We make prosthetic components and sell them through orthopaedic dealers. They ask for a working hand that they can show, lend and then fit to a patient.

1. A left myoelectric prosthetic hand, medium adult size, on a short demonstration forearm. 1,000 sets a year.
2. Front of the wrist to middle fingertip: 160 to 200 mm. At most 95 mm across the knuckles. Forearm at most 65 mm thick and 200 mm long. Whole set at most 900 g.
3. Each finger and the thumb must move under power separately. The thumb must also go from beside the palm to opposite the fingers (80° or more). The wrist must turn through 300° or more and hold at steps of 20° or finer.
4. It must carry 30 kg in four hooked fingers and 5 kg near the tip of one straight finger, and hold both without current.
5. Pinch: 4.4 N at the index fingertip, 10.8 N at the thumb's tip. Knuckles close at 78° a second on a 7.4 V supply.
6. A knock on the back of a finger must not break it.
7. The wrist must fit our dealers' sockets: 47.2 mm bore, 15 mm deep and open behind, four M3 screws at 90°, 10 mm from the mouth.
8. Control by two stock skin electrodes with their own amplifiers (5 V). Dealers must also be able to work it without them.
9. One charge lasts 8 hours switched on, with 300 full grips. Charging by USB-C; under IEC 60601-1 nothing on the skin may be wired to the charging port.
10. It should stand splashes at a washbasin.
11. A dealer can change a finger or the battery with hand tools.
12. Factory cost at most 1,500 euros a set.

We mill, turn and assemble ourselves. Regular suppliers cast, forge, stamp, print, mould plastics and rubber, cut sheet, wind springs, coat, and build circuit boards.

---

**Holding far more than it lifts**

1. Holding loads size the fingers. Of 30 kg, each hooked finger takes 73.5 N; with the handle 35 mm from the knuckle that is 2.6 N m. The 5 kg on a straight middle finger is worse. Its tip is coupled to the knuckle and turns 2.15 times as fast, so 49 N × (42 + 2.15 × 42) mm = 6.5 N m. The index pinch needs only 4.4 N × 110 mm = 0.48 N m. The drive must therefore lock itself.

**Room for five motors**

2. The finger motors lie in the palm. A drive reaches 67 mm back from its knuckle, and even the little finger's knuckle is 79 mm ahead of the wrist ring. Inside a finger it fails: the index has 38 mm between its pins, and the gearmotor alone is 34 mm long. Motors in the forearm would need cords through a turning wrist, and room in the patient's socket.

3. Each finger motor turns an M4 × 0.75 screw. A worm wheel of 8 mm radius at the knuckle would take 6.5 N m / 8 mm = 810 N on one or two teeth; the nut spreads its load over 9 / 0.75 = 12 turns. The thread's slope, 0.75 / (π × 3.5) = 0.07, is below a friction of 0.15, so it should hold without current or brake. It slips below about 0.07 × cos 30° = 0.06, which grease and shaking can come near. Holding is therefore to be tested with the greased screw; if it creeps, the thread needs a finer pitch.

4. The motor gives 1.85 mN m at 0.9 A. Through 28:1 at 80% and a screw at 28%, that is 1.85 × 28 × 0.8 × 2π × 0.28 / 0.75 = 97 N. The nut's guide leaves about 75 N. The link's lever is 10 mm in a pinch and 7.8 mm at both ends of travel.

5. A thrust ball bearing (720 N static) takes the pull. The straight finger loads the link with 6.5 N m / 7.8 mm = 830 N. The link pulls 7.8 mm below the screw, so the housing's roof and floor each press on the 9 mm nut with 830 × 7.8 / 9 = 720 N. At a friction of 0.12, taken low to be safe, they keep about 170 N off the bearing, which sees 660 N. Below 0.08, which grease can bring about, it sees more than 720 N, and without friction the full 830 N. The screw stands still under that load, and a standing ball bearing that needn't run quietly may take twice its static rating: 2 × 720 N = 1,440 N.

**Fingers that curl, and give way**

6. Two stainless struts run from each housing to the outer segment and curl it, which saves a second motor. A torsion spring opens the whole finger.

7. The link pulls a rocker, whose cross pin pushes the inner segment through arc slots. A blow on the back slides the slots up to 17° along the pin and folds the finger without loading the screw.

8. The segments are A356 investment castings. They are curved all over, and the inner ones are hollow; milling 1,000 sets from solid would work against the cost aim.

**Thumb and wrist, set by the other hand**

9. The thumb's barrel holds its own motor, geared 37:1 on an M3 × 0.6 screw. One nut works both its root and its tip. The sideways swing has no motor: disc springs press friction washers with 530 N, and 530 × 0.3 × 3.75 mm × 2 faces = 1.2 N m.

10. The wrist is passive. It has 13 mm of height, and a gearmotor is 34 mm long. A sprung key drops into one of 24 notches; a pin in a groove ends the turn at ±175°.

**A stiff core under a soft skin**

11. A milled 7075 chassis ties wrist, drives and thumb together. Carrying 30 kg bends it with about 10 N m; on some 200 mm³ at the weakest section that is 50 N/mm². Glass-filled nylon would creep under that, so nylon only covers the palm. A silicone glove gives grip and hides the thumb's root.

**Power and leads through a turning wrist**

12. The motor board sits in the hand, so three leads cross the wrist instead of five six-core ribbons. They lie in two loose turns behind it. The controller sits behind the spigot, with its radio clear of the metal.

13. Two 18650 cells give 2.6 Ah. I estimate 0.15 A at rest: 8 h × 0.15 A + 300 × 2 s × 4.5 A / 3600 = 1.95 Ah. The main switch changes both battery poles between hand and charger, so the port is never wired to the electrodes. Two small buttons work the grip without electrodes. A silicone plug grips in the port's two lamp windows. Its rim laps 1.9 mm over the tube, since a plug for the USB-C opening alone would leave the windows and a 0.1 mm gap round the bezel open to water.

**Making**

- Milled 7075: chassis, housings, rockers, thumb frame and bracket. Most inside corners take the cutter's radius.
- Milled or turned brass: nuts and thumb base.
- Turned 6061: spigot, hub and collar halves.
- Turned, hardened and ground 420 stainless: lead screws.
- Investment-cast A356: segments, thumb tip, fork and covers, knuckle frame. Pin holes are reamed afterwards.
- Laser-cut sheet: struts, links, wrist and tab washers, and battery strap.
- Injection-moulded: shells, button, cap, bezel, switch panel and battery sled, with draft on their deep walls.
- Press-moulded silicone: glove, port plug, and pads formed directly on the segments through cross holes.
- Sawn PVC tube for the forearm: no large mould. Its seat ring is turned from thicker tube.
- Milled 303 stainless: wrist key.
- Made outside to our drawings: finger, key and button springs, and three circuit boards.
- Bought: gearmotors, bearings, pins, screws, disc and wave springs, switches, battery and electrodes.

**Assembly and service**

1. Screw hub and knuckle frame to the chassis.
2. Build each finger on its housing, slide it in from the front and fix it with two screws.
3. Build the thumb, press its disc springs together with the shoulder screw, and screw its bracket on.
4. Fit motor board, button and shells; pull on the glove and button it.
5. Fit the wrist washers and spigot, then close the collar with the key pressed.
6. Tie the harness to the controller and mount it.
7. Fit switches, battery sled, port plug and cap to the tube; plug in, and fix the tube with four screws.

To change a finger, pull off the over-glove, unbutton the glove, take out three screws and lift off the shells. The middle and ring fingers also need the motor board out. The index needs the board and the thumb off: its drive drops 1.3 mm to pass the chassis's keys, and has only 0.6 mm over the thumb's bracket. For the battery, take the tube off the wrist and unplug the pack from that end. Then prise off the cap, unplug the charger, pull out the port plug, undo two port screws, draw out the sled and unscrew its strap.

**Check against the brief**

- Sizes: met. About 178 mm long and 83 mm across the knuckles; forearm 57 mm by 174 mm, and 58.5 mm thick over the port plug.
- Mass: to be tested. I estimate 750 to 830 g, and 450 cm² × 0.1 cm × 1.1 g/cm³ = 50 g more for the over-glove.
- Movements: met. One motor for each finger and one for the thumb; thumb swing 90°; wrist 350° in 15° steps.
- 30 kg: to be tested. The link carries 2.6 N m / 7.8 mm = 330 N.
- 5 kg on a straight finger: to be tested. Without guide friction the load is 15% over the bearing's static rating and may dent its races slightly, and the screw shares some of the nut's tilt.
- Index, 4.4 N: to be tested. Fully open, 0.9 A would give 75 N × 7.8 mm / 133 mm = 4.4 N, and the spring takes 0.1 N of it. There the motor board gives the index motor 1.0 A: 75 N × 1.0 / 0.9 × 7.8 mm / 133 mm = 4.9 N, less 0.1 N for the spring; this force and the motor's heating are to be tested. In a pinch, 75 N × 10 mm / 110 mm = 6.8 N, less 0.2 N for the spring; to be tested.
- Thumb, 10.8 N: to be tested. 147 N × 8.2 mm / 101 mm = 11.9 N.
- Speed: to be tested. 12.6 mm / 0.75 × 28 = 470 motor turns, or 0.91 s at 31,000 rpm before start-up. At 6.5 V it takes over a second.
- Knock: to be tested. The finger yields only in the closing direction. Past 17° the slots end and the blow reaches the screw; what pin, screw and gearhead then bear has to be worked out.
- Socket: met. 47 mm spigot, 15 mm long, with four M3 threads at 90°, 10 mm from the mouth; the controller board stands 3.5 mm farther back, with its plugs behind it, in the open space behind the bore.
- Electrodes and grip buttons: fitted; control to be tested.
- Battery life: to be tested.
- Port separation: met in the wiring; IEC 60601-1 to be tested.
- Splashes: missed. Finger joints and drive slots are unsealed; the port has its plug. A closed silicone over-glove must cover the hand down to the wrist. How it stretches over the bending fingers and the swinging thumb, and how it closes at the wrist, have to be worked out; whether splashes get in at the wrist key, the switches and the port plug, and what the over-glove takes from the fingers' force and speed, are to be tested.
- Service with hand tools: met for the fingers. For the battery to be tested, because its plug lies about 40 mm inside the tube.
- Cost: not costed. Parts and labour must be priced against the 1,500 euros before release. One design of drive for all four fingers, the passive wrist, the cast segments and the sawn tube serve it.

The model that follows doesn't yet have the over-glove. Please don't release the hand until it is in.

design.py (build123d, millimetres) builds the pieces and their assembly, and ends with product, the parts list, where each made piece names the folder of its shop programs. Its other words: bodies: what moves as one, the first standing still; joins: how the copies of a body hold; joints: a tree, each at 0 in the pose drawn; stops: copies that meet at the end of a range; loops: pins that close a linkage; couples: gears, screws, belts and cables; followers: pushed along until they touch; springs: their two ends; cables: drawn only; order: each copy with the way it comes from, and how far; show: about six seconds of the product at work; slings: cloth or cord fast to two bodies; bends: pressed aside as the other moves; carries: the load of its use; yearly: how many are made in a year; spec: the ratings, loads, sizes and flows of such a product; drives: what moves each axis; tools: tool points with their payload; tolerances: datums, sizes and fits that matter, by piece. Part 1 of 4:

FILE: design.py
"""Myoelectric left hand with five linear drives and a passive wrist, on its demonstration forearm.

Hand frame: X from the wrist collar's front face to the fingertips, Y toward the little finger, Z out of the back.
A digit's frame: origin on its root pivot, x along it, z out of its back; it closes about +y.
"""
import math
from bisect import bisect
from functools import cache
from itertools import accumulate

from build123d import *


LIE_HEIGHT, LIE_PITCH, LIE_ROLL = 33.51, 1.565, -7.53
KNUCKLE_POSE = {"index": 1, "middle": 1, "ring": 2, "little": 10}
SWING_POSE, THUMB_POSE = 20, 31  # thumb plane below the palm's plane; thumb open from the arm's axis

# ---- ranges
WRIST_RANGE, KNUCKLE_RANGE, YIELD_RANGE, THUMB_RANGE = 175, 78, 17, 50
SWING_FROM, SWING_TO = 15, 105
KNUCKLE_OPEN, MIDDLE_OPEN = -4, 6  # where the open finger's joints stand

# ---- fits
RUN, TIGHT = 0.06, 0.02  # over a pin's nominal size: the eye that runs on it, and the hardened pin itself, which is pressed into an H7 hole
PIN, MAIN_PIN, TIP_PIN, STOP_PIN, KEY_PIN, SWING_PIN = 2, 2.5, 3, 1.5, 1.5, 4
LEAD_IN = 0.25  # chamfer at the mouth of a hole into which a pin is pressed

# ---- forearm tube
TUBE_D, TUBE_WALL, TUBE_FRONT, TUBE_REAR = 57, 2, -15.5, -183
TUBE_CLOCK = 18  # port and first screw, from the back toward the little finger
TUBE_SCREW_X = -23
TUBE_SEAT, TUBE_SEAT_L = 53.6, 13  # both ends of the extruded tube are bored true
SWITCHES = [(-47, 16), (-74.5, 12), (-101, 12)]  # place and panel hole
PANEL_X, PANEL_W, PANEL_FACE, PANEL_T, PANEL_RIM, PANEL_LAND, SWITCH_FLAT = (-115, -35), 28, 26, 2, 1.5, 2, 0.5
PORT_X, PORT_D, PORT_SCREWS, PORT_DEPTH, USB_TALL = -153, 15, 24, 9.9, 10
USB_W, USB_H = 9.3, 4.7  # opening for a USB-C receptacle, whose mouth lies flush
PORT_PLUG_D, PORT_PLUG_T = 19, 1.5  # the port's rubber plug ends short of the port's screws
CAP_LIP, CAP_DEPTH, CAP_WALL, CAP_NOTCH = 3, 6, 1.8, 8
CAP_BEAD, CAP_GROOVE, CAP_TONGUE = 0.45, (3.2, 5.4), 60  # the cap snaps into the tube with two of its tongues, each so many degrees wide
SEAT_D, SEAT_ROUND = 47.2, 1.5
PACK_L, PACK_W, PACK_H, PACK_X, PACK_RISE, PACK_PLUG = 68, 37, 19, -62, 12.2, 8  # two 18650 cells
CRADLE_R, CRADLE_W, CRADLE_WALL, CRADLE_REAR = 25.9, 41.2, 1.5, -171
STRAP_W, STRAP_T, STRAP_SCREWS, STRAP_HOLE, FOAM, FOAM_FITTED = 20, 2, 45, 2.5, (30, 12, 3), 2.1
GROMMET_AT = 23.9  # the electrodes' leads leave this far from the axis

# ---- wrist
COLLAR_D, WRIST_HEIGHT, SPIGOT_D, SPIGOT_L = 53, 13, 47, 15
COLLAR_REAR, COLLAR_CONE, COLLAR_FRONT_D = -11.7, 4.6, 47
COLLAR_CLOCK, COLLAR_SCREW_AT, COLLAR_BAND_X = -42, 22.3, -8.2
NECK_D, FLANGE_D, PILOT_D, BUSH_D, BUSH_L, HARNESS_D = 30, 38, 16, 18, 6, 12
GROOVE_REAR, GROOVE_FRONT, SPIGOT_FLANGE, HUB_FLANGE, HUB_FACE = -10.2, -2.6, (-9.7, -6.5), -5.9, -6.2
FRICTION_D, FRICTION_FLOOR, FRICTION_T, THRUST_D, THRUST_T, WAVE_T, WAVE_PRESS = 23.5, -8.5, 1, 35, 0.5, 0.3, 0.8
STOP_R, STOP_GROOVE_W, STOP_GROOVE_DEPTH, CLOCK_R = 13.7, 1.7, 1.6, 17
KEY_CLOCK, KEY_X, KEY_W, KEY_L, KEY_PROUD, KEY_GAP = -72, -8.1, 7, 4, 0.9, 0.4
NOTCHES, NOTCH_W, NOTCH_R, TOOTH_R = 24, 2, 16.8, 16.8  # the wrist locks every 15 degrees
KEY_PIVOT, KEY_TOOTH, KEY_BACK, KEY_ROOM, KEY_CUTTER, KEY_SWEEP = (22.5, 23), 60, 22.3, 25, 25, 30  # radii, and angles from the button
TOOTH_L, TOOTH_STEP_R = 2.8, THRUST_D / 2 + 0.4  # inside this radius the tooth is narrower, and passes between the thrust washers
KEY_SPRING_WIRE, KEY_SPRING_D, KEY_SPRING_COILS, KEY_SPRING_AT, KEY_SPRING_SEATS, KEY_SPRING_FREE = 0.3, 2.5, 5, 44, (21.1, 25.6), 5.6
RECESS_D, RECESS_FLOOR, CONTROLLER_D, CONTROLLER_HOLES, SPACER_L = 39, -16.5, 40, 16.5, 15
HUB_FRONT, HUB_FLAT, HUB_SCREWS = 3, 10.5, [(y, z) for y in (-9.5, 9.5) for z in (7, -0.5)]

# ---- palm: rows are x, y0, y1, z0, z1, fullness (back, palm), widest line
PALM = [(0, -23.5, 23.5, -23.5, 23.5, 2, 0), (3, -25, 25, -23, 23, 2.1, 0), (8, -30, 30, -22.5, 23, 2.4, 0), (14, -34.5, 34.5, -22, 24, (2.9, 2.8), 0),
        (24, -38, 38, -21, 24.5, (3.3, 3.2), 0), (42, -39.5, 40.5, -18, 24.5, (3.3, 3.3), 0), (60, -40.5, 42.9, -15.5, 24, (3.3, 3.3), 0),
        (76, -40.5, 42.9, -14, 23, (3.4, 3.3), 0), (88, -40.5, 42.9, -13, 22, (3.6, 3.3), 0), (100, -40, 42.4, -12, 20.5, (3.7, 3.3), 0)]
SHELL_WALL, GLOVE_WALL, SLEEVE_WALL, SEAM = 1.5, 1.2, 1.25, 0.15
SHELL_SIDE = [(13, 30), (12.5, 11, 9), (54, 10, 12), (64, 1.5, 9), (81, 1.5, 9), (88, 9, 4), (105, 9), (105, 30)]  # x, z, corner radius
SCALLOPS = [(82, -46), (89.5, -38), (93, -29.5), (92, -23.5), (91, -19), (93.2, -14.5), (95.5, -9), (93.5, -2.5), (91, 2), (91.6, 7), (92.3, 12), (89.5, 18.5), (87, 23), (87.2, 27.5), (87.5, 32), (85.5, 39), (80, 48)]
FRAME_LIP, FRAME_DEPTH = 1.3, 2.9
FRAME_RELIEFS, FRAME_RELIEF_D = [(-30.4, 6.7), (33.1, 4.7)], 14  # y, z: shallow flutes in which the roots of the index and the little finger turn
FRAME_SIDE = [(55, -30), (55, -2.5), (81, -2.5, 12), (91, 6.5, 3), (110, 6.5), (110, -30)]
FRAME_BACK = [(50, -50), (50, -35), (70, -32.5), (75, -30.5), (75, -25), (74, -22), (74, -15), (79, -12), (79, -0.8), (76, -0.8), (76, 3.6), (79, 3.6), (79, 10), (75, 15), (70, 17), (70, 31), (66, 33.5), (50, 36), (50, 50), (40, 50), (40, -50)]
PALM_RIM = [(71, -46), (71, -30), (72.5, -19), (73.5, -9), (72, 4), (69, 17), (66.5, 30), (67, 48)]
GLOVE_EDGE = [(67.5, -46), (67.5, -30), (67.5, -10), (66, 8), (63.5, 25), (62, 48)]
RIDGES, RIDGE_L, RIDGE_R, RIDGE_H = [(81, -30), (82.5, -8), (80, 11.5), (76.5, 32)], 10, 2.2, 0.7
BUTTON_AT, BUTTON_L, BUTTON_W, BUTTON_RIM, BUTTON_FLANGE = (66, 2), 18, 14, 2, (2.25, 3.3)
RIB_FIRST, RIB_PITCH, RIB_SLANT, RIB_R = 21, 3.8, 0.08, 0.95
RIB_ENDS = [21, 19.5, 17.5, 15.5, 13, 10, 6, 0.5, -7, -36, -36]
# bellows: the palm-side and back-side end of each fold's short axis (y, z), and its half length along x
FOLD_X, FOLD_MEAN = 20, 18.5
FOLDS = [((-7, -13), (-30, -1), 16.5), ((-8, -19.5), (-35.5, -5), 17.3), ((-10, -24), (-38.5, -8), 21), ((-13.5, -27), (-40, -9.5), 17), ((-17, -30), (-42, -11), 20.5),
         ((-21, -32.5), (-43, -12.5), 16.8), ((-25.5, -35.5), (-45, -14.5), 19.8), ((-32, -35.5), (-47, -19), 15.5)]
# the glove's studs: x, z along both sides, and x, y along the palm's front edge
SIDE_STUDS, FRONT_STUDS = [(22, 6.5), (33, 6.5), (44, 6.3), (55, 4)], [(63.5, -29), (63.5, -10), (62.5, 3), (61.3, 14), (59.3, 30)]
STUD_D, STUD_HEAD, CUFF_X, CUFF_GRIP = 2.6, (4.6, 1.2), 24, 0.3
CASE_SCREWS, THUMB_NOTCH = [(58, -18.6), (58, 20.1), (13.5, 8.5)], (7, 34, -10)
FRAME_SCREWS, RIB_SCREWS = [(77.5, -19), (73.5, 21.2)], [(78, 1.4), (82.6, 1.4)]

# ---- fingers: knuckle x, y, z, splay, inner segment's length, outer segment
FINGERS = {"index": (84.5, -28.8, 4, -2, 38, "long"), "middle": (88.5, -9, 5.5, 0, 42, "long"), "ring": (84, 12, 5, 3, 38, "long"), "little": (79, 31.3, 2, 5, 35, "short")}
STRUT_ROOT, STRUT_TIP = (6.6, 45), (6.3, -56)  # radius and angle, from the knuckle and from the middle joint
LINK_EYE, DRIVE_PIN = (10, -55), (12.5, -24)  # on the rocker
LINK_L, LINK_T, NUT_DROP = 20.4, 2, 7.8
ROCKER_W, ROCKER_BOSS_D, TIP_LUG, STRUT_T, EYE_R, SHANK_R = 5.2, 4.6, 5.6, 1, 2.2, 1.4
HOUSING_W, LUG_GAP, CHEEK_GAP, CHANNEL_W, EAR_W, EAR_R = 12, 8, 12.3, 9.2, 8.8, 3
WINDOW_W, WINDOW_END, CHEEK_R, CHEEK_END, CHANNEL_FLOOR = 8, 16.5, 5.3, 7.6, -5.8
OUTER = {"long": [(4.5, -6.8, 6.8, -9, 4, 2.6), (11, -6.6, 6.6, -8.9, 4, 2.6), (18, -6.4, 6.4, -8.9, 3.3, 2.5), (25, -6.2, 6.2, -9.2, 2.2, 2.4), (30, -6.1, 6.1, -10.8, 0, 2.3), (36, -5.9, 5.9, -13.7, -3.5, 2.3), (48.5, -5.4, 5.4, -17.2, -8.2, 2.2)],
         "short": [(4.5, -6.8, 6.8, -9, 4, 2.6), (10.5, -6.5, 6.5, -8.8, 4, 2.6), (16, -6.2, 6.2, -8.7, 2.9, 2.4), (20, -6, 6, -9.4, 1.2, 2.3), (25, -5.8, 5.8, -11.2, -1.2, 2.3), (36, -5.2, 5.2, -13.6, -5, 2.2)]}
PAD_LINE = {"long": [(7, -4.8, 2), (24, -5.6, 8), (31, -4.6, 8), (51, -14.2)], "short": [(7, -4.8, 2), (15, -5.2, 6), (21, -3.8, 6), (38.5, -10.6)]}
PAD_T, PAD_BAND, DIMPLE_R, DIMPLE_H, DIMPLE_PITCH = 1.3, 7, 1, 0.35, 2.6
PAD_KEY_D, PAD_KEYS = 2, {"long": [(29, -6.4), (35.5, -8.8), (42, -11.6)], "short": [(21, -6), (25.8, -7.3), (30.5, -9.1)], "thumb": [(10.5, 2.2), (16, 2.9), (21.5, 4)]}  # cross holes that the silicone fills
SPRING_WIRE, SPRING_D, SPRING_TURNS, SPRING_PITCH, SPRING_LEG, SPRING_DIP, SPRING_PRELOAD = 0.6, 5.6, 9, 0.62, 7, 35, 100
SPRING_ROOM, SPRING_SLEEVE, YIELD_SLOT = 6.4, (2.6, 4, 6), 2.4

# ---- linear drive
BEARING_BORE, BEARING_D, BEARING_W, RACE_T, BEARING_SEAT = 3, 8, 3.5, 1, 8.1  # BA 3 thrust ball bearing, and the bore that it drops into
FINGER_SCREW, THUMB_SCREW = (4, 0.75, 22.5, 3), (3, 0.6, 15.5, 2)  # thread, pitch, length, front journal
SHOULDER_D, SHOULDER_T, WASHER_T, END_FLOAT, JOURNAL_PLAY, FRONT_WALL = 7.8, 0.8, 0.5, 0.2, 0.02, 1.2
TANG_T, TANG_L, THREAD_RELIEF = 1.6, 2.5, 2
NUT_L, NUT_W, NUT_TOP, NUT_FORK_L, NUT_FORK_W, GUIDE_PLAY, OVERRUN = 9, 8, 3.3, 6, 5, 0.03, 0.4
MOTOR_D, MOTOR_L, ENCODER_D, ENCODER_L, MOTOR_FLATS = 12, 30.5, 8, 4, 11
NOSE_D, NOSE_PITCH, NOSE_L = 10, 0.5, 3.5
FINGER_SEAT = -5.6  # floor of the thrust bearing's seat
HOUSING_TOP, HOUSING_SCREWS = 7, (-12.5, -20.5)

# ---- thumb
SWING_AT, SWING_REACH = (16, -19, -16), 22
SWING_HUB_R, SWING_HUB, BASE_W, BRACKET_W, BRACKET_ENDS = 5, (-2, 5), 12, 10, (-7.5, 12)
LINING_T, TAB_T, DISCS, DISC_BORE, DISC_T, DISC_FREE, DISC_FITTED = 0.5, 1, 3, 4.2, 0.6, 0.85, 0.65  # the swing's friction washers, tab washer and disc springs
SWING_HEAD, SWING_SHOULDER, SWING_THREAD = (6, 3), 12, (3, 4)  # its shoulder screw
THUMB_LEVER, THUMB_MOTOR_X, THUMB_FRAME_W, THUMB_RAIL = 9, 5.5, 15.2, 4.4
SPOOL_D, SPOOL_FLANGE_D, SPOOL_FLANGE_T, SPOOL_SLOT = 7, 12, 2, 2.4
SPOOL_PLAY, GUIDE_BAND = 0.1, 0.02  # between the thumb nut's flanges and the frame, and the tolerance on each of their four faces
TIP_HINGE, TIP_LEVER, TIP_EAR_R, TIP_LUG_W, TIP_GAP = (68, -7), 13.2, 3.8, 10.8, 11.2
BARREL = [(16, -10.2, 10.2, -12, 11.8, 3), (34, -10.2, 10.2, -12, 11.8, 3), (48, -9.9, 9.9, -11.8, 11.8, 3), (61.5, -9.8, 9.8, -11.6, 12.2, 3)]
BARREL_WALL, BARREL_SCREW_X, BARREL_PEG_X = 1.2, 46, 22
SLEEVE = [(-11, -11.5, 11.5, -9.5, 14, 2.3), (0, -12.6, 12.6, -14, 14.2, 2.4), (12, -12.4, 12.4, -16.2, 14, 2.6), (22, -11.9, 11.9, -14.6, 13.5, 2.8), (34, -11.5, 11.5, -13.3, 13.1, 3)]
TIP = [(-4, -7.4, 7.4, -3.6, 17, 2.8), (5, -7.8, 7.8, -4.6, 15.5, 2.6), (13, -7.6, 7.6, -4, 12.6, 2.4), (18, -7.2, 7.2, -2.6, 11.6, 2.3), (28, -6.2, 6.2, 0.7, 10.4, 2.2)]
TIP_PAD_LINE = [(5.5, -8), (6.5, 5.5, 4), (29, 7)]

# ---- chassis and boards
CHASSIS_TOP, BOARD_Z, BOARD_T = 14.5, 15.7, 1
CHASSIS = [(0.5, -12.5, 2), (12, -24, 4), (44, -24, 4), (52, -33.5, 2), (85, -33.5, 2), (85, 5, 2), (79, 9, 2.2), (79, 35.5, 1), (48, 34.5, 2), (42, 22, 4), (10, 22, 4), (0.5, 12.5, 2)]
CABLE_WINDOW, WING_Y, WING_T = (12, 23.5, -11, 3.5), 23.5, 2.3
BULKHEAD_FRONT, BULKHEAD_HOLE, KEEL_Z, KEEL_END, KEEL_Y, RIB_Z, RIB_END = 7, 10, -3.5, 30, (-19.9, -15.5), 2, 54
MIDDLE_RIB, SIDE_BLOCKS = [(25, -1.2), (86, -1.2), (86, 3.9), (62, 3.9), (25, 1.8)], [(62.5, 74.5, -24, -13), (62.5, 70.5, 15, 26)]
LANE_KEYS, LANE_KEY_H = [(-31.2, -25.2), (-3.8, -1.4)], 1.2  # they stand in the door and between the lugs of the two outer housings
LITTLE_SEAT = [(0, 17), (20, 17), (54, 15), (85, 15), (85, 40), (0, 40)]  # the plate is thicker here, for the little finger lies lower
BRACKET_CHEEK, BRACKET_SCREWS, BRACKET_SEAT, COUNTERBORE = 1.5, [(x, sum(KEEL_Y) / 2) for x in (13.5, 25.5)], 12.8, 4.7
BOARD = [(26, -24, 1), (33, -24, 1), (35, -23, 1), (53, -23, 1), (53, -14.5, 1), (71, -14.5, 1), (71, 15, 1), (53, 15, 1), (53, 23, 1), (35, 23, 1), (33, 24, 1), (26, 24, 1)]
BOARD_SCREWS = [(49.5, -19), (49.5, 19), (58, 1)]
SWITCH_W, SWITCH_BODY, SWITCH_H, SWITCH_TRAVEL, BUTTON_PLAY = 4.5, 2.9, 3.8, 0.25, 0.3  # TL3305A tactile switch under the button
BUTTON_SPRING_WIRE, BUTTON_SPRING_D, BUTTON_SPRING_COILS, BUTTON_SPRING_L, BUTTON_SPRING_FREE = 0.35, 3.8, 2, 2.5, 4
CHARGER_L, CHARGER_W, LAMP_Y = 36, 28, 4.3
TIE_AT, TIE_SPAN, TIE_HOLE = (-4, 0), 7, 2.8  # a cable tie holds the harness on the controller
LOOP_R, LOOP_TURNS, LOOP_ENDS, CORE_PITCH = 10, 2, (-10.5, -4.2), 1.55  # the harness's coil under the controller, which winds up and unwinds with the wrist
# sockets on the boards: x, y, and the way that the mouth faces
MOTOR_SOCKETS = {"index": (40, -19.6, -90), "middle": (29.4, -9, 180), "ring": (29.4, 19, 180), "little": (40, 19.6, 90), "thumb": (29.4, -19, 180), "harness": (29.9, 5, 180)}
CONTROLLER_SOCKETS = {"harness": (-3, 12, 270), "battery": (-11.5, -7, 180), "electrodes": (0, 11.5, 270), "switches": (-9.5, 7.5, 270)}
CHARGER_SOCKET = (-14, -7.8, 180)
HARNESS_POLES = 7.5  # in the harness's eight-way plug, from the middle of the three plus pins to that of the three minus pins

# ---- electrodes and plugs
ELECTRODE_L, ELECTRODE_W, ELECTRODE_H = 30, 19, 9
PLUG_L, PLUG_W, PLUG_H, LEAD_D, RIBBON_D = 18, 11, 4.5, 2.4, 1.8
LEADS = [[(-194, -10, 7), (-190, -21, 3), (-176, -22), (-167, -29), (-165, -44), (-161, -58), (-150, -65), (-133, -61), (-112, -51), (-90, -44, 3.6), (-70, -44), (-53, -54, 3.6), (-41, -74), (-32, -100), (-22, -113, 3), (-8, -115, 11.5), (11, -108, 12), (28, -95, 6),
          (35, -82), (27, -68), (13, -58), (-4, -54), (-25, -62, 5.5), (-46, -75, 3.6), (-57, -91), (-60, -113), (-68, -134), (-89, -150), (-116, -155), (-148, -158, 3.6), (-179, -159), (-197, -152), (-202, -137), (-200, -110), (-194, -85)],
         [(-194, -7, 8), (-192, -16, 5), (-178, -18, 1.5), (-163, -27), (-165, -47, 3.6), (-166, -62, 3.6), (-154, -60, 3.6), (-136, -48), (-112, -39), (-88, -40), (-67, -48, 3.6), (-43, -61), (-21, -68), (1, -82, 3.4), (22, -100), (40, -115), (57, -127), (72, -144),
          (85, -167), (85, -186), (75, -202), (59, -215), (38, -224), (-1, -230), (-39, -234), (-68, -227), (-92, -213), (-119, -204), (-138, -194), (-148, -180), (-150, -163)]]
RIBBONS = [[(-161, -47, 6), (-139, -37), (-116, -35), (-93, -37), (-64, -40), (-38, -47), (-17, -59), (4, -78, 3), (19, -97, 4), (27, -111, 8)],
           [(-137, -104), (-127, -76), (-117, -57, 3.4), (-100, -40, 3.6), (-77, -30), (-53, -31), (-30, -44), (-13, -61, 3), (-4, -78)]]


# ---------------------------------------------------------------- outlines and lofts
OVER = Rot(180, 0, 0)  # turns a piece upside down


def polar(r, degrees):
    return r * math.cos(math.radians(degrees)), r * math.sin(math.radians(degrees))


def ramp(x, a, b):
    t = min(max((x - a) / (b - a), 0), 1)
    return t * t * (3 - 2 * t)


def outline(corners):
    """A flat face through corners (u, v) or (u, v, radius)."""
    edges, ends = [], []
    for before, here, after in zip(corners[-1:] + corners[:-1], corners, corners[1:] + corners[:1]):
        p, r = Vector(*here[:2]), here[2] if len(here) > 2 else 0
        a, b = (Vector(*before[:2]) - p).normalized(), (Vector(*after[:2]) - p).normalized()
        half = math.radians(a.get_angle(b)) / 2
        ends.append((p + a * (r / math.tan(half)), p + (a + b).normalized() * (r / math.sin(half) - r), p + b * (r / math.tan(half))) if r else (p, None, p))
    for (start, middle, end), following in zip(ends, ends[1:] + ends[:1]):
        if middle is not None:
            edges.append(Edge.make_three_point_arc(start, middle, end))
        if (following[0] - end).length > 1e-6:
            edges.append(Edge.make_line(end, following[0]))
    face = Face(Wire(edges))
    return face if face.normal_at().Z > 0 else -face


def belt(*wheels):
    """The face that a belt encloses round circles (u, v, radius), given anticlockwise; one of negative radius presses it in."""
    normals = []
    for a, b in zip(wheels, wheels[1:] + wheels[:1]):
        normals.append(math.degrees(math.atan2(b[1] - a[1], b[0] - a[0]) - math.acos((a[2] - b[2]) / math.dist(a[:2], b[:2]))))
    edges = []
    for k, wheel in enumerate(wheels):
        on = lambda w, angle: Vector(*w[:2]) + Vector(*polar(w[2], angle))
        start, end = normals[k - 1], normals[k]
        edges += [Edge.make_three_point_arc(on(wheel, start), on(wheel, start + (end - start) % math.copysign(360, wheel[2]) / 2), on(wheel, end)), Edge.make_line(on(wheel, end), on(wheels[(k + 1) % len(wheels)], end))]
    return Face(Wire(edges))


def behind(curve, x):
    """The plan between a smooth curve across the palm and the line at x."""
    a, b = curve[0], curve[-1]
    return Face(Wire([Edge.make_spline([Vector(*p) for p in curve]), *Wire.make_polygon([b, (x, b[1]), (x, a[1]), a], close=False).edges()]))


def across(face, width, y=0):
    """A side profile (x, z), drawn across the given width."""
    return Solid.extrude(Plane.XZ.offset(width / 2 - y) * face, (0, width, 0))


def upright(face, z0, z1):
    """A plan (x, y), drawn from z0 to z1."""
    return Solid.extrude(Pos(0, 0, z0) * face, (0, 0, z1 - z0))


def rod(d, start, way, length):
    return Solid.make_cylinder(d / 2, length, Plane(origin=start, z_dir=way))


def taper(d0, d1, start, way, length):
    return Solid.make_cone(d0 / 2, d1 / 2, length, Plane(origin=start, z_dir=way))


def brick(x0, x1, y0, y1, z0, z1):
    return Solid.make_box(x1 - x0, y1 - y0, z1 - z0, Plane((x0, y0, z0)))


def spun(profile, axis=Axis.Z):
    """A turned body from its half section (radius, place along the axis)."""
    return Solid.revolve(Plane.XZ * outline(profile), 360, Axis.Z) if axis == Axis.Z else Solid.revolve(outline([(p[1], p[0], *p[2:]) for p in profile]), 360, Axis.X)


def drilled(d, start, way, depth, sink=0):
    """A blind hole with the drill's point, and a 90 degree countersink."""
    mouth = [(sink / 2, -3), (sink / 2, 0), (d / 2, (sink - d) / 2)] if sink else [(d / 2, -0.01)]
    return Plane(origin=start, z_dir=way) * spun([(0, mouth[0][1]), *mouth, (d / 2, depth), (0, depth + 0.3 * d)])


def oblong(u0, u1, v0, v1, r):
    return outline([(u0, v0, r), (u1, v0, r), (u1, v1, r), (u0, v1, r)])


def arc_slot(radius, start, sweep, width, pin):
    """A slot in which a pin goes through just this sweep."""
    inset = math.degrees(((width - pin) / 2 - GUIDE_PLAY) / radius)
    with BuildSketch() as slot:
        SlotArc(Edge.make_three_point_arc(*(polar(radius, start + inset + (sweep - 2 * inset) * t) for t in (0, 0.5, 1))), width)
    return slot.sketch.face()


def cross_hole(d, at, width=40):
    return rod(d, (at[0], -width / 2, at[1]), (0, 1, 0), width)


def pin_hole(d, at, face):
    """A reamed cross hole, with a lead-in in the face at y = face, from which its pin is pressed in."""
    return cross_hole(d, at) + taper(d, d + 2 * LEAD_IN + 1, (at[0], face - LEAD_IN, at[1]), (0, 1, 0), LEAD_IN + 0.5)


def section(x, y0, y1, z0, z1, n, mid, slope, relief):
    """The outline across X at x; n is 2 for an ellipse and more for a fuller one. Both halves lean in from mid by slope."""
    y, half, edges, count = (y0 + y1) / 2, (y1 - y0) / 2, [], 26 if relief else 10
    for high, power in zip((z1 - mid, z0 - mid), n):
        lean = min(slope * abs(high), 0.6 * half)
        turns = [k * math.pi / 400 for k in range(401)]
        rise = [abs(math.sin(t)) ** (2 / power) if 0 < k < 400 else 0 for k, t in enumerate(turns)]
        ys = [y + (half - lean * r) * math.copysign(abs(math.cos(t)) ** (2 / power), math.cos(t)) for t, r in zip(turns, rise)]
        fine = [Vector(x, v, mid + high * r + (relief(x, v, high > 0) * r * r if relief else 0)) for v, r in zip(ys, rise)]
        run = [0, *accumulate((b - a).length for a, b in zip(fine, fine[1:]))]
        spots = [(bisect(run, s := run[-1] * k / count) - 1, s) for k in range(1, count)]
        points = [fine[0], *(fine[i] + (fine[i + 1] - fine[i]) * ((s - run[i]) / (run[i + 1] - run[i])) for i, s in spots), fine[-1]]
        ways = [Vector(0, -lean, way * high).normalized() * (run[-1] / count) for way in (1, -1)]
        edges.append(Edge.make_spline(points, ways, parameters=list(range(count + 1)), scale=False))
    return Wire(edges)


def domed(row, depth, then):
    """Rows that close an end over depth, following the drift toward the next row."""
    out = []
    for f in (0.12, 0.25, 0.4, 0.55, 0.7, 0.82, 0.92, 0.98, 1):
        x = row[0] + depth * (1 - math.sqrt(1 - f * f))
        y0, y1, z0, z1 = (a + (b - a) * (x - row[0]) / (then[0] - row[0]) for a, b in zip(row[1:5], then[1:5]))
        y, z = (y0 + y1) / 2, (z0 + z1) / 2
        out.append((x, y + (y0 - y) * f, y + (y1 - y) * f, z + (z0 - z) * f, z + (z1 - z) * f, *row[5:7], z))
    return out


def even(rows, count):
    """Rows at even steps, on curves that pass through the given ones and never overshoot them."""
    steps = [math.hypot(b[0] - a[0], max(abs(v - u) for u, v in zip(a[1:5], b[1:5]))) for a, b in zip(rows, rows[1:])]
    rates = [[(v - u) / h for u, v in zip(a, b)] for a, b, h in zip(rows, rows[1:], steps)]
    slopes = [rates[0], *([2 * p * q / (p + q) if p * q > 0 else 0 for p, q in zip(a, b)] for a, b in zip(rates, rates[1:])), rates[-1]]
    out = []
    for i in range(count):
        s, k = i * sum(steps) / (count - 1), 0
        while k < len(steps) - 1 and s > steps[k]:
            s, k = s - steps[k], k + 1
        t, h = s / steps[k], steps[k]
        out.append([(1 + 2 * t) * (1 - t) ** 2 * a + t * (1 - t) ** 2 * h * p + t * t * (3 - 2 * t) * b + t * t * (t - 1) * h * q for a, b, p, q in zip(rows[k], rows[k + 1], slopes[k], slopes[k + 1])])
    return out


def body(rows, wall=0.0, start=0, end=0, past=1.0, draft=0.0, relief=None, count=16):
    """A smooth solid along X through rows (x, y0, y1, z0, z1, n, mid). start, end: depth of a dome that closes that end.
    With wall: what lies that far inside the skin; it runs past an open end."""
    rows = [(*r[:5], *(r[5] if isinstance(r[5], tuple) else (r[5], r[5])), r[6] if len(r) > 6 else (r[3] + r[4]) / 2) for r in rows]
    near = lambda k: (rows[max(k - 1, 0)], rows[min(k + 1, len(rows) - 1)])
    slope = lambda k, i: (near(k)[1][i] - near(k)[0][i]) / (near(k)[1][0] - near(k)[0][0])
    rows = [(r[0], *(r[i] + wall * math.hypot(1, slope(k, i)) * (1 if i % 2 else -1) for i in range(1, 5)), *r[5:]) for k, r in enumerate(rows)]
    for way, depth in ((1, start), (-1, end)):
        first, *rest = rows[::way]
        first = (first[0] + way * (wall if depth else -past * wall), *first[1:])
        rows = ((domed(first, way * (depth - wall), rest[0]) if depth else [first]) + rest)[::way]
    return Solid.make_loft([section(*r[:5], r[5:7], r[7], math.tan(math.radians(draft)), relief) for r in even(rows, count)])


def hit(shape, start, way):
    """Where a ray first meets a surface, and the normal there."""
    return min(shape.find_intersection_points(Axis(start, way)), key=lambda found: (found[0] - Vector(start)).dot(Vector(way)))


def dimples(skin, x0, x1):
    """Staggered grip dots on the underside of a pad."""
    dots = []
    for row in range(int((x1 - x0) / DIMPLE_PITCH) + 1):
        x = x1 - row * DIMPLE_PITCH
        middle = (hit(skin, (x, 0, -40), (0, 0, 1))[0] + hit(skin, (x, 0, 40), (0, 0, -1))[0]) / 2
        for angle in (-32, 0, 32) if row % 2 == 0 else (-48, -16, 16, 48):
            way = Vector(0, *polar(1, angle - 90))
            point, normal = hit(skin, middle + way * 20, -way)
            dots.append(Plane(origin=point - normal * (DIMPLE_R - DIMPLE_H), z_dir=normal) * Solid.make_sphere(DIMPLE_R, angle1=0))
    return dots


# ---------------------------------------------------------------- linkages
def meet(a, ra, b, rb, side):
    """Where two circles cross, left (1) or right (-1) of the line from a to b."""
    d = math.dist(a, b)
    along = (ra * ra - rb * rb + d * d) / (2 * d)
    off = side * math.sqrt(ra * ra - along * along)
    u, v = (b[0] - a[0]) / d, (b[1] - a[1]) / d
    return a[0] + along * u - off * v, a[1] + along * v + off * u


def heading(a, b):
    return math.degrees(math.atan2(b[1] - a[1], b[0] - a[0]))


def strut_length(length):
    middle, tip = polar(length, -KNUCKLE_OPEN), polar(STRUT_TIP[0], STRUT_TIP[1] - KNUCKLE_OPEN - MIDDLE_OPEN)
    return round(math.dist(polar(*STRUT_ROOT), (middle[0] + tip[0], middle[1] + tip[1])), 1)


def finger_state(length, bent):
    """For a knuckle bent so far: the strut's far eye, the middle joint's angle, the link's eye and the nut's pin."""
    middle = polar(length, -bent)
    eye = meet(polar(*STRUT_ROOT), strut_length(length), middle, STRUT_TIP[0], -1)
    link = polar(LINK_EYE[0], LINK_EYE[1] - bent)
    return eye, (STRUT_TIP[1] - heading(middle, eye) - bent + 180) % 360 - 180, link, (link[0] - math.sqrt(LINK_L ** 2 - (link[1] + NUT_DROP) ** 2), -NUT_DROP)


THUMB_FACE = THUMB_MOTOR_X + MOTOR_L
THUMB_NOSE = THUMB_FACE + NOSE_L
THUMB_SHOULDER = THUMB_NOSE + BEARING_W + SHOULDER_T  # where the thumb's lead screw starts
THUMB_SEAT = THUMB_SHOULDER + THUMB_SCREW[2] + END_FLOAT + WASHER_T  # the inside of the frame's front wall
THUMB_LINK_L = THUMB_SHOULDER + THUMB_SCREW[2] / 2


def thumb_state(opening):
    """In the thumb's frame: the base's lever pin, and the nut's place."""
    lever = polar(THUMB_LEVER, -90 + THUMB_RANGE / 2 - opening)
    return lever, lever[0] + math.sqrt(THUMB_LINK_L ** 2 - (lever[1] + NUT_DROP) ** 2)


FORK_ROOT, FORK_EYE = (thumb_state(THUMB_POSE)[1], NUT_DROP), (TIP_HINGE[0], TIP_HINGE[1] + TIP_LEVER)
FORK_L = round(math.dist(FORK_ROOT, FORK_EYE), 2)


# ---------------------------------------------------------------- skin of the palm
def palm_relief(x, y, back):
    """The back falls toward the little finger, dips between the knuckles and rolls over at its edge; the palm is hollow."""
    if not back:
        return 3 * ramp(x, 28, 62) * math.exp(-((y + 10) / 22) ** 2)
    valleys = 2.4 * ramp(x, 62, 92) * (1 - math.cos(2 * math.pi * (y + 9) / 20.6)) / 2 * (1 - ramp(abs(y - 1.5), 28, 36))
    return -0.04 * y * ramp(x, 20, 70) - valleys - 4.4 * ramp(x + 0.0045 * (y + 12) ** 2, 85, 102)


@cache
def palm(depth=0.0):
    return body(PALM, depth, past=0.4, draft=1.5, relief=palm_relief, count=26)


@cache
def shell_room():
    """The inside of the back shell behind the knuckles: the wall thickens toward the skirt that lies under the glove."""
    rows = [(x, y0 + GLOVE_WALL, y1 - GLOVE_WALL, z0, z1 - (GLOVE_WALL if x < 20 else 0.2), *rest) for x, y0, y1, z0, z1, *rest in PALM]
    return body(rows, SHELL_WALL, past=0.4, draft=1.5, relief=palm_relief, count=26)


def shifted(curve, by):
    return [(x + by, y) for x, y in curve]


@cache
def shell_zone(gap=0.0):
    """What the white shell covers, seen from the side."""
    return across(outline([(p[0] - gap * (p[0] < 70) + gap * (p[0] > 80), p[1] - gap, *p[2:]) for p in SHELL_SIDE]), 120)


def ring(plane, a, b):
    """An oval as one smooth curve, which starts on the plane's x axis."""
    return Wire([Edge.make_spline([plane.from_local_coords((polar(a, t)[0], polar(b, t)[1])) for t in range(0, 360, 30)], periodic=True, parameters=list(range(13)))])


def fold_ring(at, depth):
    """The bellows' outline, so far along its rows."""
    i = min(int(at), len(FOLDS) - 2)
    a, b = (Vector(FOLD_X, *FOLDS[i][end]) * (i + 1 - at) + Vector(FOLD_X, *FOLDS[i + 1][end]) * (at - i) for end in (0, 1))
    size = FOLDS[i][2] + (FOLDS[i + 1][2] - FOLDS[i][2]) * (at - i)
    return ring(Plane(origin=(a + b) / 2, x_dir=b - a, z_dir=Vector(1, 0, 0).cross(b - a)), (b - a).length / 2 + size - FOLD_MEAN - depth, size - depth)


@cache
def bellows(depth=0.0):
    """A root and three folds that fan out from the heel of the palm toward the thumb; the hollow ends a wall short of the last."""
    with BuildPart() as folds:
        for first, count in ((0, 3), *((k, 5) for k in range(1, len(FOLDS) - 1, 2))):
            add(Solid.make_loft([fold_ring(first + half / 2, depth) for half in range(count)]))
        if depth:
            last = Face(fold_ring(len(FOLDS) - 1, -3))
            add(Solid.extrude(Pos(last.normal_at() * -depth) * last, last.normal_at() * 2 * depth), mode=Mode.SUBTRACT)
    return folds.part


@cache
def sleeve(depth=0.0):
    return body(SLEEVE, depth, start=9, count=22)


def glove_ribs():
    """Round grip ribs, from the little finger's side across the palm."""
    ribs, (skin, back) = [], palm().faces().filter_by(GeomType.BSPLINE).sort_by(Axis.Z)
    for k, end in enumerate(RIB_ENDS):
        x_at = lambda y: RIB_FIRST + k * RIB_PITCH + RIB_SLANT * (20 - y)
        path = [hit(palm(), (x_at(40), 60, z), (0, -1, 0)) for z in ((7, 3, -1) if k < 9 else (-1.5, -3.5))]
        path += [hit(palm(), Vector(x_at(35), 27, -2) + Vector(0, *polar(40, -a)), (0, *polar(-1, -a))) for a in (20, 40, 60, 80)]
        steps = max(round((26 - end) / 6), 1)
        path += [hit(palm(), (x_at(y), y, -40), (0, 0, 1)) for y in (26 + (end - 26) * (i + 1) / steps for i in range(steps))]
        spine = Edge.make_spline([point for point, normal in path])
        count, rings = round(spine.length / 3), []
        for s, sunk in [(0, 1.15), (0.7, 0.45), (1.6, 0.15), *((spine.length * i / count, 0.1) for i in range(1, count)), (spine.length - 1.6, 0.15), (spine.length - 0.7, 0.45), (spine.length, 1.15)]:
            point, way = spine @ (s / spine.length), spine % (s / spine.length)
            out = skin.normal_at(point) if point.Z < 0 else back.normal_at(point)
            rings.append(ring(Plane(origin=point - out * sunk, x_dir=-(out - way * out.dot(way)), z_dir=way), RIB_R, RIB_R))
        ribs.append(Solid.make_loft(rings))
    return ribs


def button_plane():
    point, normal = hit(palm(), (*BUTTON_AT, 40), (0, 0, -1))
    return Plane(origin=point, x_dir=Vector(0, 1, 0).cross(normal), z_dir=normal)


def oval(grow, z):
    return Pos(0, 0, z) * Wire([Edge.make_ellipse(BUTTON_L / 2 + grow, BUTTON_W / 2 + grow)])


SWING_PLACE = Pos(*SWING_AT) * Rot(90 + SWING_POSE, 0, 0)
THUMB_PLACE = SWING_PLACE * Pos(0, 0, SWING_REACH) * Rot(0, -THUMB_POSE, 0)


def finger_place(name):
    x, y, z, splay = FINGERS[name][:4]
    return Pos(x, y, z) * Rot(0, 0, splay)


def clocked(x, radius, angle):
    """A place on the forearm, its z pointing outward; the angle runs from the back toward the little finger."""
    return Rot(-angle, 0, 0) * Pos(x, 0, radius)


# ---------------------------------------------------------------- forearm
def radial(d, x, angle, depth, sink=0):
    return clocked(x, TUBE_D / 2, angle) * drilled(d, (0, 0, 0), (0, 0, -1), depth, sink)


TUBE_SCREW_ANGLES = [TUBE_CLOCK + 90 * k for k in range(4)]
TUBE_BORE = TUBE_D - 2 * TUBE_WALL
CSK = {2: (3.8, 0.9), 3: (5.5, 1.25)}  # ISO 7046 heads: across, cone's height
CSK_SUNK = 0.2


def barrel(r, z=0.0):
    """A cylinder along the forearm."""
    return rod(2 * r, (2 * TUBE_REAR, 0, z), (1, 0, 0), -4 * TUBE_REAR)


def panel_plan(grow=0.0):
    return oblong(PANEL_X[0] - PANEL_RIM - grow, PANEL_X[1] + PANEL_RIM + grow, -PANEL_W / 2 - grow, PANEL_W / 2 + grow, 2.1 + grow)


PANEL_BACK, PANEL_PLAY = PANEL_FACE - PANEL_T, 0.1
PANEL_OPENING = PANEL_X[0] - PANEL_RIM - PANEL_PLAY, PANEL_X[1] + PANEL_RIM + PANEL_PLAY, PANEL_LAND - PANEL_W / 2, PANEL_W / 2 - PANEL_LAND


def make_forearm_tube():
    panel = clocked(0, 0, TUBE_CLOCK + 180)
    with BuildPart() as tube:
        with BuildSketch(Plane.YZ.offset(TUBE_REAR)):
            Circle(TUBE_D / 2)
            Circle(TUBE_BORE / 2, mode=Mode.SUBTRACT)
        extrude(amount=TUBE_FRONT - TUBE_REAR)
        for x, way in ((TUBE_REAR, 1), (TUBE_FRONT, -1)):
            add([rod(TUBE_SEAT, (x, 0, 0), (way, 0, 0), TUBE_SEAT_L), taper(TUBE_SEAT + 0.8, TUBE_SEAT, (x, 0, 0), (way, 0, 0), 0.4)], mode=Mode.SUBTRACT)
        add(rod(TUBE_SEAT + 2 * CAP_BEAD, (TUBE_REAR + CAP_GROOVE[0], 0, 0), (1, 0, 0), CAP_GROOVE[1] - CAP_GROOVE[0]), mode=Mode.SUBTRACT)
        add([radial(3.2, TUBE_SCREW_X, a, 4, CSK[3][0] + 2 * CSK_SUNK) for a in TUBE_SCREW_ANGLES], mode=Mode.SUBTRACT)
        add([radial(2.2, PORT_X + side * PORT_SCREWS / 2, TUBE_CLOCK, 4, CSK[2][0] + 2 * CSK_SUNK) for side in (-1, 1)], mode=Mode.SUBTRACT)
        add(radial(PORT_D + 0.2, PORT_X, TUBE_CLOCK, 6), mode=Mode.SUBTRACT)
        add([panel * upright(panel_plan(PANEL_PLAY), PANEL_BACK, TUBE_D), panel * upright(oblong(*PANEL_OPENING, 2.1), PANEL_BACK - 3, TUBE_D)], mode=Mode.SUBTRACT)
    return tube.part


def make_switch_panel():
    """Origin on the tube's axis, z outward. Its flat, sunk face seats the switches, whose flats stop them turning; they are fitted and wired before it is cemented into the tube's rebate."""
    with BuildPart() as panel:
        add(Solid.extrude_taper(Pos(0, 0, PANEL_BACK) * panel_plan(), (0, 0, TUBE_D / 2 - PANEL_BACK + 1), 0.6))
        add(barrel(TUBE_D / 2), mode=Mode.INTERSECT)
        add(brick(*PANEL_X, -PANEL_W, PANEL_W, PANEL_FACE, TUBE_D), mode=Mode.SUBTRACT)
        add([rod(hole + 0.2, (x, 0, 0), (0, 0, 1), TUBE_D) & brick(x - hole, x + hole, SWITCH_FLAT - hole / 2 - 0.1, hole / 2 - SWITCH_FLAT + 0.1, 0, TUBE_D) for x, hole in SWITCHES], mode=Mode.SUBTRACT)
    return panel.part


SEAT_PROFILE = [(SEAT_D / 2, -WRIST_HEIGHT - SPIGOT_L), (TUBE_SEAT / 2 - 0.55, -WRIST_HEIGHT - SPIGOT_L), (TUBE_SEAT / 2 - 0.05, -WRIST_HEIGHT - SPIGOT_L + 0.5), (TUBE_SEAT / 2 - 0.05, TUBE_FRONT),
                (TUBE_D / 2, TUBE_FRONT), (TUBE_D / 2, -WRIST_HEIGHT, SEAT_ROUND), (SEAT_D / 2 + 0.5, -WRIST_HEIGHT), (SEAT_D / 2, -WRIST_HEIGHT - 0.5)]


def make_seat_ring():
    with BuildPart() as seat:
        add(spun(SEAT_PROFILE, Axis.X))
        add([radial(3.2, TUBE_SCREW_X, a, 7) for a in TUBE_SCREW_ANGLES], mode=Mode.SUBTRACT)
    return seat.part


def cap_notch():
    with BuildPart() as notch:
        with BuildSketch(Plane.XY.offset(CAP_DEPTH + 1)):
            with Locations((TUBE_D / 2, 0)):
                RectangleRounded(2 * (TUBE_WALL + 5), CAP_NOTCH, 1.5)
        extrude(amount=-CAP_DEPTH - CAP_LIP - 2, taper=1)
    return notch.part


CAP_PLUG, CAP_CREST = TUBE_SEAT / 2 - 0.1, CAP_GROOVE[0] + 0.5
CAP_PROFILE = [(0, -CAP_LIP), (TUBE_D / 2 - 0.05, -CAP_LIP, 2.4), (TUBE_D / 2, 0), (CAP_PLUG, 0), (CAP_PLUG, CAP_CREST), (CAP_PLUG - 0.03, CAP_DEPTH - 1), (CAP_PLUG - 0.4, CAP_DEPTH),
               (CAP_PLUG - 1.1, CAP_DEPTH), (CAP_PLUG - 1.3, CAP_WALL - CAP_LIP, 0.8), (0, CAP_WALL - CAP_LIP)]


def cap_beads():
    """On the two tongues that lie across the notch's axis; the other four only centre the cap."""
    half = polar(CAP_PLUG, CAP_TONGUE / 2)[1]
    with BuildPart() as beads:
        add(spun([(CAP_PLUG - 0.4, CAP_GROOVE[0] - 0.05), (CAP_PLUG, CAP_GROOVE[0] - 0.05), (CAP_PLUG + CAP_BEAD + 0.05, CAP_CREST), (CAP_PLUG - 0.4, CAP_DEPTH)]))
        add(brick(-half, half, -TUBE_D, TUBE_D, 0, TUBE_D), mode=Mode.INTERSECT)
    return beads.part


def make_end_cap():
    """Axis z; the tube ends at z = 0. The electrode cables leave by the notch at +x, where the cap is prised off; slits let its beads spring in."""
    with BuildPart() as cap:
        add(spun(CAP_PROFILE))
        add(cap_beads())
        add(cap_notch(), mode=Mode.SUBTRACT)
        with BuildSketch(Plane.XY.offset(CAP_DEPTH + 1)):
            with PolarLocations(CAP_PLUG, 5, CAP_TONGUE, 360 - CAP_TONGUE):
                Rectangle(6, 1.6)
        extrude(amount=-CAP_DEPTH - 0.5, taper=1, mode=Mode.SUBTRACT)
    return cap.part


def make_grommet():
    """In the cap's frame. It is moulded on the two leads. A lip outside and a thick anchor inside take the cap's floor on three sides, and its tail lies against the tube on the fourth."""
    half, outside, grip = CAP_NOTCH / 2 - 0.15, TUBE_SEAT / 2 - 0.3, 2.3
    with BuildPart() as grommet:
        add(upright(oblong(GROMMET_AT - 2.2, outside, -half, half, 1.4), -CAP_LIP, CAP_DEPTH))
        add([upright(oblong(GROMMET_AT - 2.2 - grip, end, -half - grip, half + grip, 1.4), z, z + t) for end, z, t in ((outside - 1, -CAP_LIP - 1, 1), (GROMMET_AT, CAP_WALL - CAP_LIP, 3))])
        with BuildSketch():
            with Locations((GROMMET_AT, 0)):
                SlotOverall(2 * LEAD_D + 0.2, LEAD_D, rotation=90)
        extrude(amount=CAP_DEPTH + 1, both=True, mode=Mode.SUBTRACT)
    return grommet.part


CRADLE_AXIS = TUBE_BORE / 2 - CRADLE_R  # the cradle's roof lies against the crest of the tube's bore, whatever its size
BEZEL_FLANGE, BEZEL_POST = CRADLE_R - CRADLE_WALL, 4.9

def make_port_bezel(holes=2):
    """Origin on the tube's axis, z outward. Its flange clamps the cradle's roof against the tube. Two posts take the tube's screws from above and the charger board's from below."""
    bore, floor, flange = TUBE_BORE / 2, TUBE_D / 2 - PORT_DEPTH, CRADLE_AXIS + BEZEL_FLANGE
    with BuildPart() as bezel:
        add(upright(belt((-PORT_SCREWS / 2, 0, 3.5), (0, -2, 7.2), (PORT_SCREWS / 2, 0, 3.5), (0, 2, 7.2)), 15, 30) & (barrel(BEZEL_FLANGE, CRADLE_AXIS) - barrel(BEZEL_FLANGE - 1.5, CRADLE_AXIS)))
        add(taper(PORT_D + 0.1, PORT_D - 0.1, (0, 0, flange - 3), (0, 0, 1), 8) & (barrel(TUBE_D / 2 + 0.2) - barrel(BEZEL_FLANGE - 1, CRADLE_AXIS)))
        add(taper(PORT_D - 2.6, PORT_D - 3, (0, 0, flange - 5), (0, 0, 1), 9) & barrel(TUBE_D / 2 - 1.3), mode=Mode.SUBTRACT)
        for side in (-1, 1):
            add([taper(BEZEL_POST - 0.3, BEZEL_POST, (side * PORT_SCREWS / 2, 0, z), (0, 0, way), abs(flange - 0.8 - z)) for z, way in ((floor, 1), (bore - 0.3, -1))])
        with BuildSketch(Plane.XY.offset(bore - 1)):
            RectangleRounded(USB_W, USB_H, 1.2)  # USB-C
            with Locations((0, -LAMP_Y), (0, LAMP_Y)):
                SlotOverall(4.6, 1.3)  # windows of the charge lamps
        extrude(amount=5, mode=Mode.SUBTRACT)
        add([rod(holes, (side * PORT_SCREWS / 2, 0, floor), (0, 0, 1), 12) for side in (-1, 1)], mode=Mode.SUBTRACT)
    return bezel.part


def make_port_plug():
    """In the bezel's frame. Two tongues press into the lamp windows, and the rim laps over the bezel's joint with the tube."""
    face = TUBE_D / 2
    with BuildPart() as plug:
        add(rod(PORT_PLUG_D, (0, 0, 20), (0, 0, 1), 15) & (barrel(face + PORT_PLUG_T) - barrel(face)))
        add(rod(PORT_D + 0.2, (0, 0, 20), (0, 0, 1), 15) & barrel(face + 0.2), mode=Mode.SUBTRACT)  # the bezel stands this proud
        with BuildSketch(Plane.XY.offset(face - 2.5)):
            with Locations((0, -LAMP_Y), (0, LAMP_Y)):
                SlotOverall(4.8, 1.5)
        extrude(amount=3)
    return plug.part


def make_charger_board():
    with BuildPart() as board:
        with BuildSketch():
            RectangleRounded(CHARGER_L, CHARGER_W, 1)
            with Locations((-PORT_SCREWS / 2, 0), (PORT_SCREWS / 2, 0)):
                Circle(1.1, mode=Mode.SUBTRACT)
        extrude(amount=BOARD_T)
    return board.part


def make_battery_pack():
    with BuildPart() as pack:
        with BuildSketch():
            SlotOverall(PACK_W, PACK_H)
        extrude(amount=PACK_L)
        add(brick(-7, 7, -3, 3, PACK_L, PACK_L + PACK_PLUG))  # its socket with the arm's keyed plug in it
    return pack.part


def drafted(plan, z, height, degrees):
    return Solid.extrude_taper(Pos(0, 0, z) * plan, (0, 0, height), degrees)


POCKET_X = PACK_X - PACK_L - FOAM_FITTED - 0.1, PACK_X + 0.25  # at the rim
CRADLE_FRONT, BAY_X = POCKET_X[1] + CRADLE_WALL + 0.2, POCKET_X[0] - CRADLE_WALL + 0.2
CRADLE_RIM = [(2 * TUBE_REAR, 15), (BAY_X - 18, 15), (BAY_X - 2, CRADLE_AXIS), (0, CRADLE_AXIS)]  # its open side, seen from the side
STRAP_AT = [(PACK_X - PACK_L / 2, side * STRAP_SCREWS / 2) for side in (-1, 1)]


def under_cradle():
    return across(outline([*CRADLE_RIM, (0, -TUBE_D), (2 * TUBE_REAR, -TUBE_D)]), 2 * TUBE_D)


def plug_notch():
    return drafted(oblong(PACK_X - 2, PACK_X + 5, -7.6, 7.6, 0), CRADLE_AXIS, PACK_RISE + 3, 0.6)


def make_battery_cradle():
    """On the forearm's axis, z toward the port. One sled carries pack and charger: a pocket with a wall across each end of the cells, a roof that the port's bezel
    and screws hold in the tube, and two legs under its front."""
    half, inner, rim = CRADLE_W / 2, CRADLE_W / 2 - CRADLE_WALL, CRADLE_AXIS
    with BuildPart() as cradle:
        add(drafted(oblong(CRADLE_REAR, CRADLE_FRONT, -half, half, 3), rim, TUBE_D / 2, 0.6))
        add([taper(5, 4.7, (*at, rim), (0, 0, 1), 14) for at in STRAP_AT])
        add(under_cradle(), mode=Mode.SUBTRACT)
        for side in (-1, 1):
            add(Pos(0, side * (half + inner) / 2, rim) * OVER * drafted(oblong(PACK_X - 14, PACK_X - 2, -CRADLE_WALL / 2, CRADLE_WALL / 2, 0), 0, 18, 0.6))
        add(barrel(CRADLE_R, rim), mode=Mode.INTERSECT)
        for x0, x1, half_width, r in ((*POCKET_X, inner, 0.5), (CRADLE_REAR - 9, BAY_X, inner, 1.5)):
            add(drafted(oblong(x0, x1, -half_width, half_width, r), rim, TUBE_D / 2, 0.6) & barrel(CRADLE_R - CRADLE_WALL, rim), mode=Mode.SUBTRACT)
        add(plug_notch(), mode=Mode.SUBTRACT)
        add([rod(d, (PORT_X + x, 0, 15), (0, 0, 1), 15) for x, d in ((0, PORT_D + 0.3), (-PORT_SCREWS / 2, BEZEL_POST + 0.2), (PORT_SCREWS / 2, BEZEL_POST + 0.2))], mode=Mode.SUBTRACT)
        add([taper(1.85, 1.7, (*at, rim), (0, 0, 1), 8.7) for at in STRAP_AT], mode=Mode.SUBTRACT)
    return cradle.part


def make_battery_strap():
    with BuildPart() as strap:
        with BuildSketch():
            RectangleRounded(STRAP_W, STRAP_SCREWS + 5.4, 3)
            with Locations((0, -STRAP_SCREWS / 2), (0, STRAP_SCREWS / 2)):
                Circle(STRAP_HOLE / 2, mode=Mode.SUBTRACT)
        extrude(amount=STRAP_T)
    return strap.part


def make_battery_pad():
    """Drawn free. One presses the pack against the front wall, and one against the roof."""
    with BuildPart() as pad:
        Box(FOAM[1], FOAM[0], FOAM[2], align=(Align.CENTER, Align.CENTER, Align.MIN))
    return pad.part


# solder lugs: a grip switch has one contact, and the power switch two changeover poles, each with a lug for the hand, the pack and the charger
LUGS = {12: [(x, 0) for x in (-2.5, 2.5)], 16: [(x, y) for y in (-3, 3) for x in (3.5, 0, -3.5)]}
SWITCH_DEPTH = 19


def make_push_switch(hole):
    """Metal push button for a panel hole with two flats; the panel's face is z = 0."""
    r = hole / 2
    with BuildPart() as switch:
        add(spun([(0, -16), (r - 1, -16), (r - 1, -11), (r, -11), (r, 0), (r + 1, 0), (r + 1, 0.6), (r - 0.4, 1.7), (r - 1.6, 1.7), (r - 1.6, 0.8), (r - 2.1, 0.8), (r - 2.1, 2, 0.5), (0, 2)]))
        add([brick(-r, r, *sorted((side * (r - SWITCH_FLAT), side * r)), -11, 0) for side in (-1, 1)], mode=Mode.SUBTRACT)
        add([brick(x - 0.2, x + 0.2, y - 1.2, y + 1.2, -SWITCH_DEPTH, -16) for x, y in LUGS[hole]])
    return switch.part


def make_panel_nut(hole):
    with BuildPart() as nut:
        with BuildSketch():
            RegularPolygon(hole / 2 + 1.2, 6, major_radius=False)
            Circle(hole / 2, mode=Mode.SUBTRACT)
        extrude(amount=-2.5)
    return nut.part


CONTACTS = [(0, 6, 15), (-8.8, 5.6, 8.5), (8.8, 5.6, 8.5)]


def make_electrode():
    with BuildPart() as case:
        with BuildSketch():
            RectangleRounded(ELECTRODE_L, ELECTRODE_W, 3.5)
        extrude(amount=ELECTRODE_H)
        fillet(case.edges().filter_by(Plane.XY), 1)
        with BuildSketch(Plane.XY.offset(ELECTRODE_H - 2.6)):
            Rectangle(2 * ELECTRODE_L, 2 * ELECTRODE_W)
            RectangleRounded(ELECTRODE_L - 0.6, ELECTRODE_W - 0.6, 3.2, mode=Mode.SUBTRACT)
        extrude(amount=0.4, mode=Mode.SUBTRACT)  # seam of the lid
        with Locations((ELECTRODE_L / 2, 0, 0)):
            Box(4, 3, 9, mode=Mode.SUBTRACT)  # slot for the socket's hanger
    return case.part


def make_electrode_contacts(width, length):
    with BuildPart() as contact:
        with BuildSketch():
            RectangleRounded(width, length, 1.2)
        extrude(amount=1.2)
        fillet(contact.edges().group_by(Axis.Z)[-1], 0.9)
    return contact.part


def make_plug():
    """A mated pair of keyed wire-to-wire plugs."""
    with BuildPart() as plug:
        with BuildSketch():
            add(outline([(-PLUG_L / 2, -3.5), (-4, -PLUG_W / 2), (3.5, -PLUG_W / 2), (3.5, -4.2), (PLUG_L / 2, -4.2), (PLUG_L / 2, 4.2), (3.5, 4.2), (3.5, PLUG_W / 2), (-4, PLUG_W / 2), (-PLUG_L / 2, 3.5)]))
        extrude(amount=PLUG_H)
        with Locations((2, 0, PLUG_H)):
            Box(1.2, 5.5, 1.6, mode=Mode.SUBTRACT)  # window of the latch
    return plug.part


# ---------------------------------------------------------------- wrist
SPIGOT_REAR = -WRIST_HEIGHT - SPIGOT_L
SPIGOT_OUTSIDE = [(SPIGOT_D / 2 - 0.5, SPIGOT_REAR), (SPIGOT_D / 2, SPIGOT_REAR + 0.5), (SPIGOT_D / 2, -WRIST_HEIGHT), (COLLAR_D / 2, -WRIST_HEIGHT), (COLLAR_D / 2, COLLAR_REAR - 0.2), (NECK_D / 2, COLLAR_REAR - 0.2),
                  (NECK_D / 2, SPIGOT_FLANGE[0]), (FLANGE_D / 2, SPIGOT_FLANGE[0]), (FLANGE_D / 2, SPIGOT_FLANGE[1] - 0.3), (FLANGE_D / 2 - 0.3, SPIGOT_FLANGE[1])]
BUSH_REAR = FRICTION_FLOOR - 0.1 - BUSH_L
SPIGOT_INSIDE = [(FRICTION_D / 2 + 0.2, SPIGOT_FLANGE[1]), (FRICTION_D / 2 + 0.2, FRICTION_FLOOR), (BUSH_D / 2 + 0.4, FRICTION_FLOOR), (BUSH_D / 2, FRICTION_FLOOR - 0.4), (BUSH_D / 2, BUSH_REAR),
                 (PILOT_D / 2 + 0.25, BUSH_REAR), (PILOT_D / 2 + 0.25, RECESS_FLOOR), (RECESS_D / 2, RECESS_FLOOR), (RECESS_D / 2, SPIGOT_REAR)]
CONTROLLER_SCREWS = [polar(CONTROLLER_HOLES, a) for a in (60, 180, 300)]  # on the board, which faces the arm
STOP_CLOCK = -90
STOP_AT = polar(STOP_R, STOP_CLOCK)
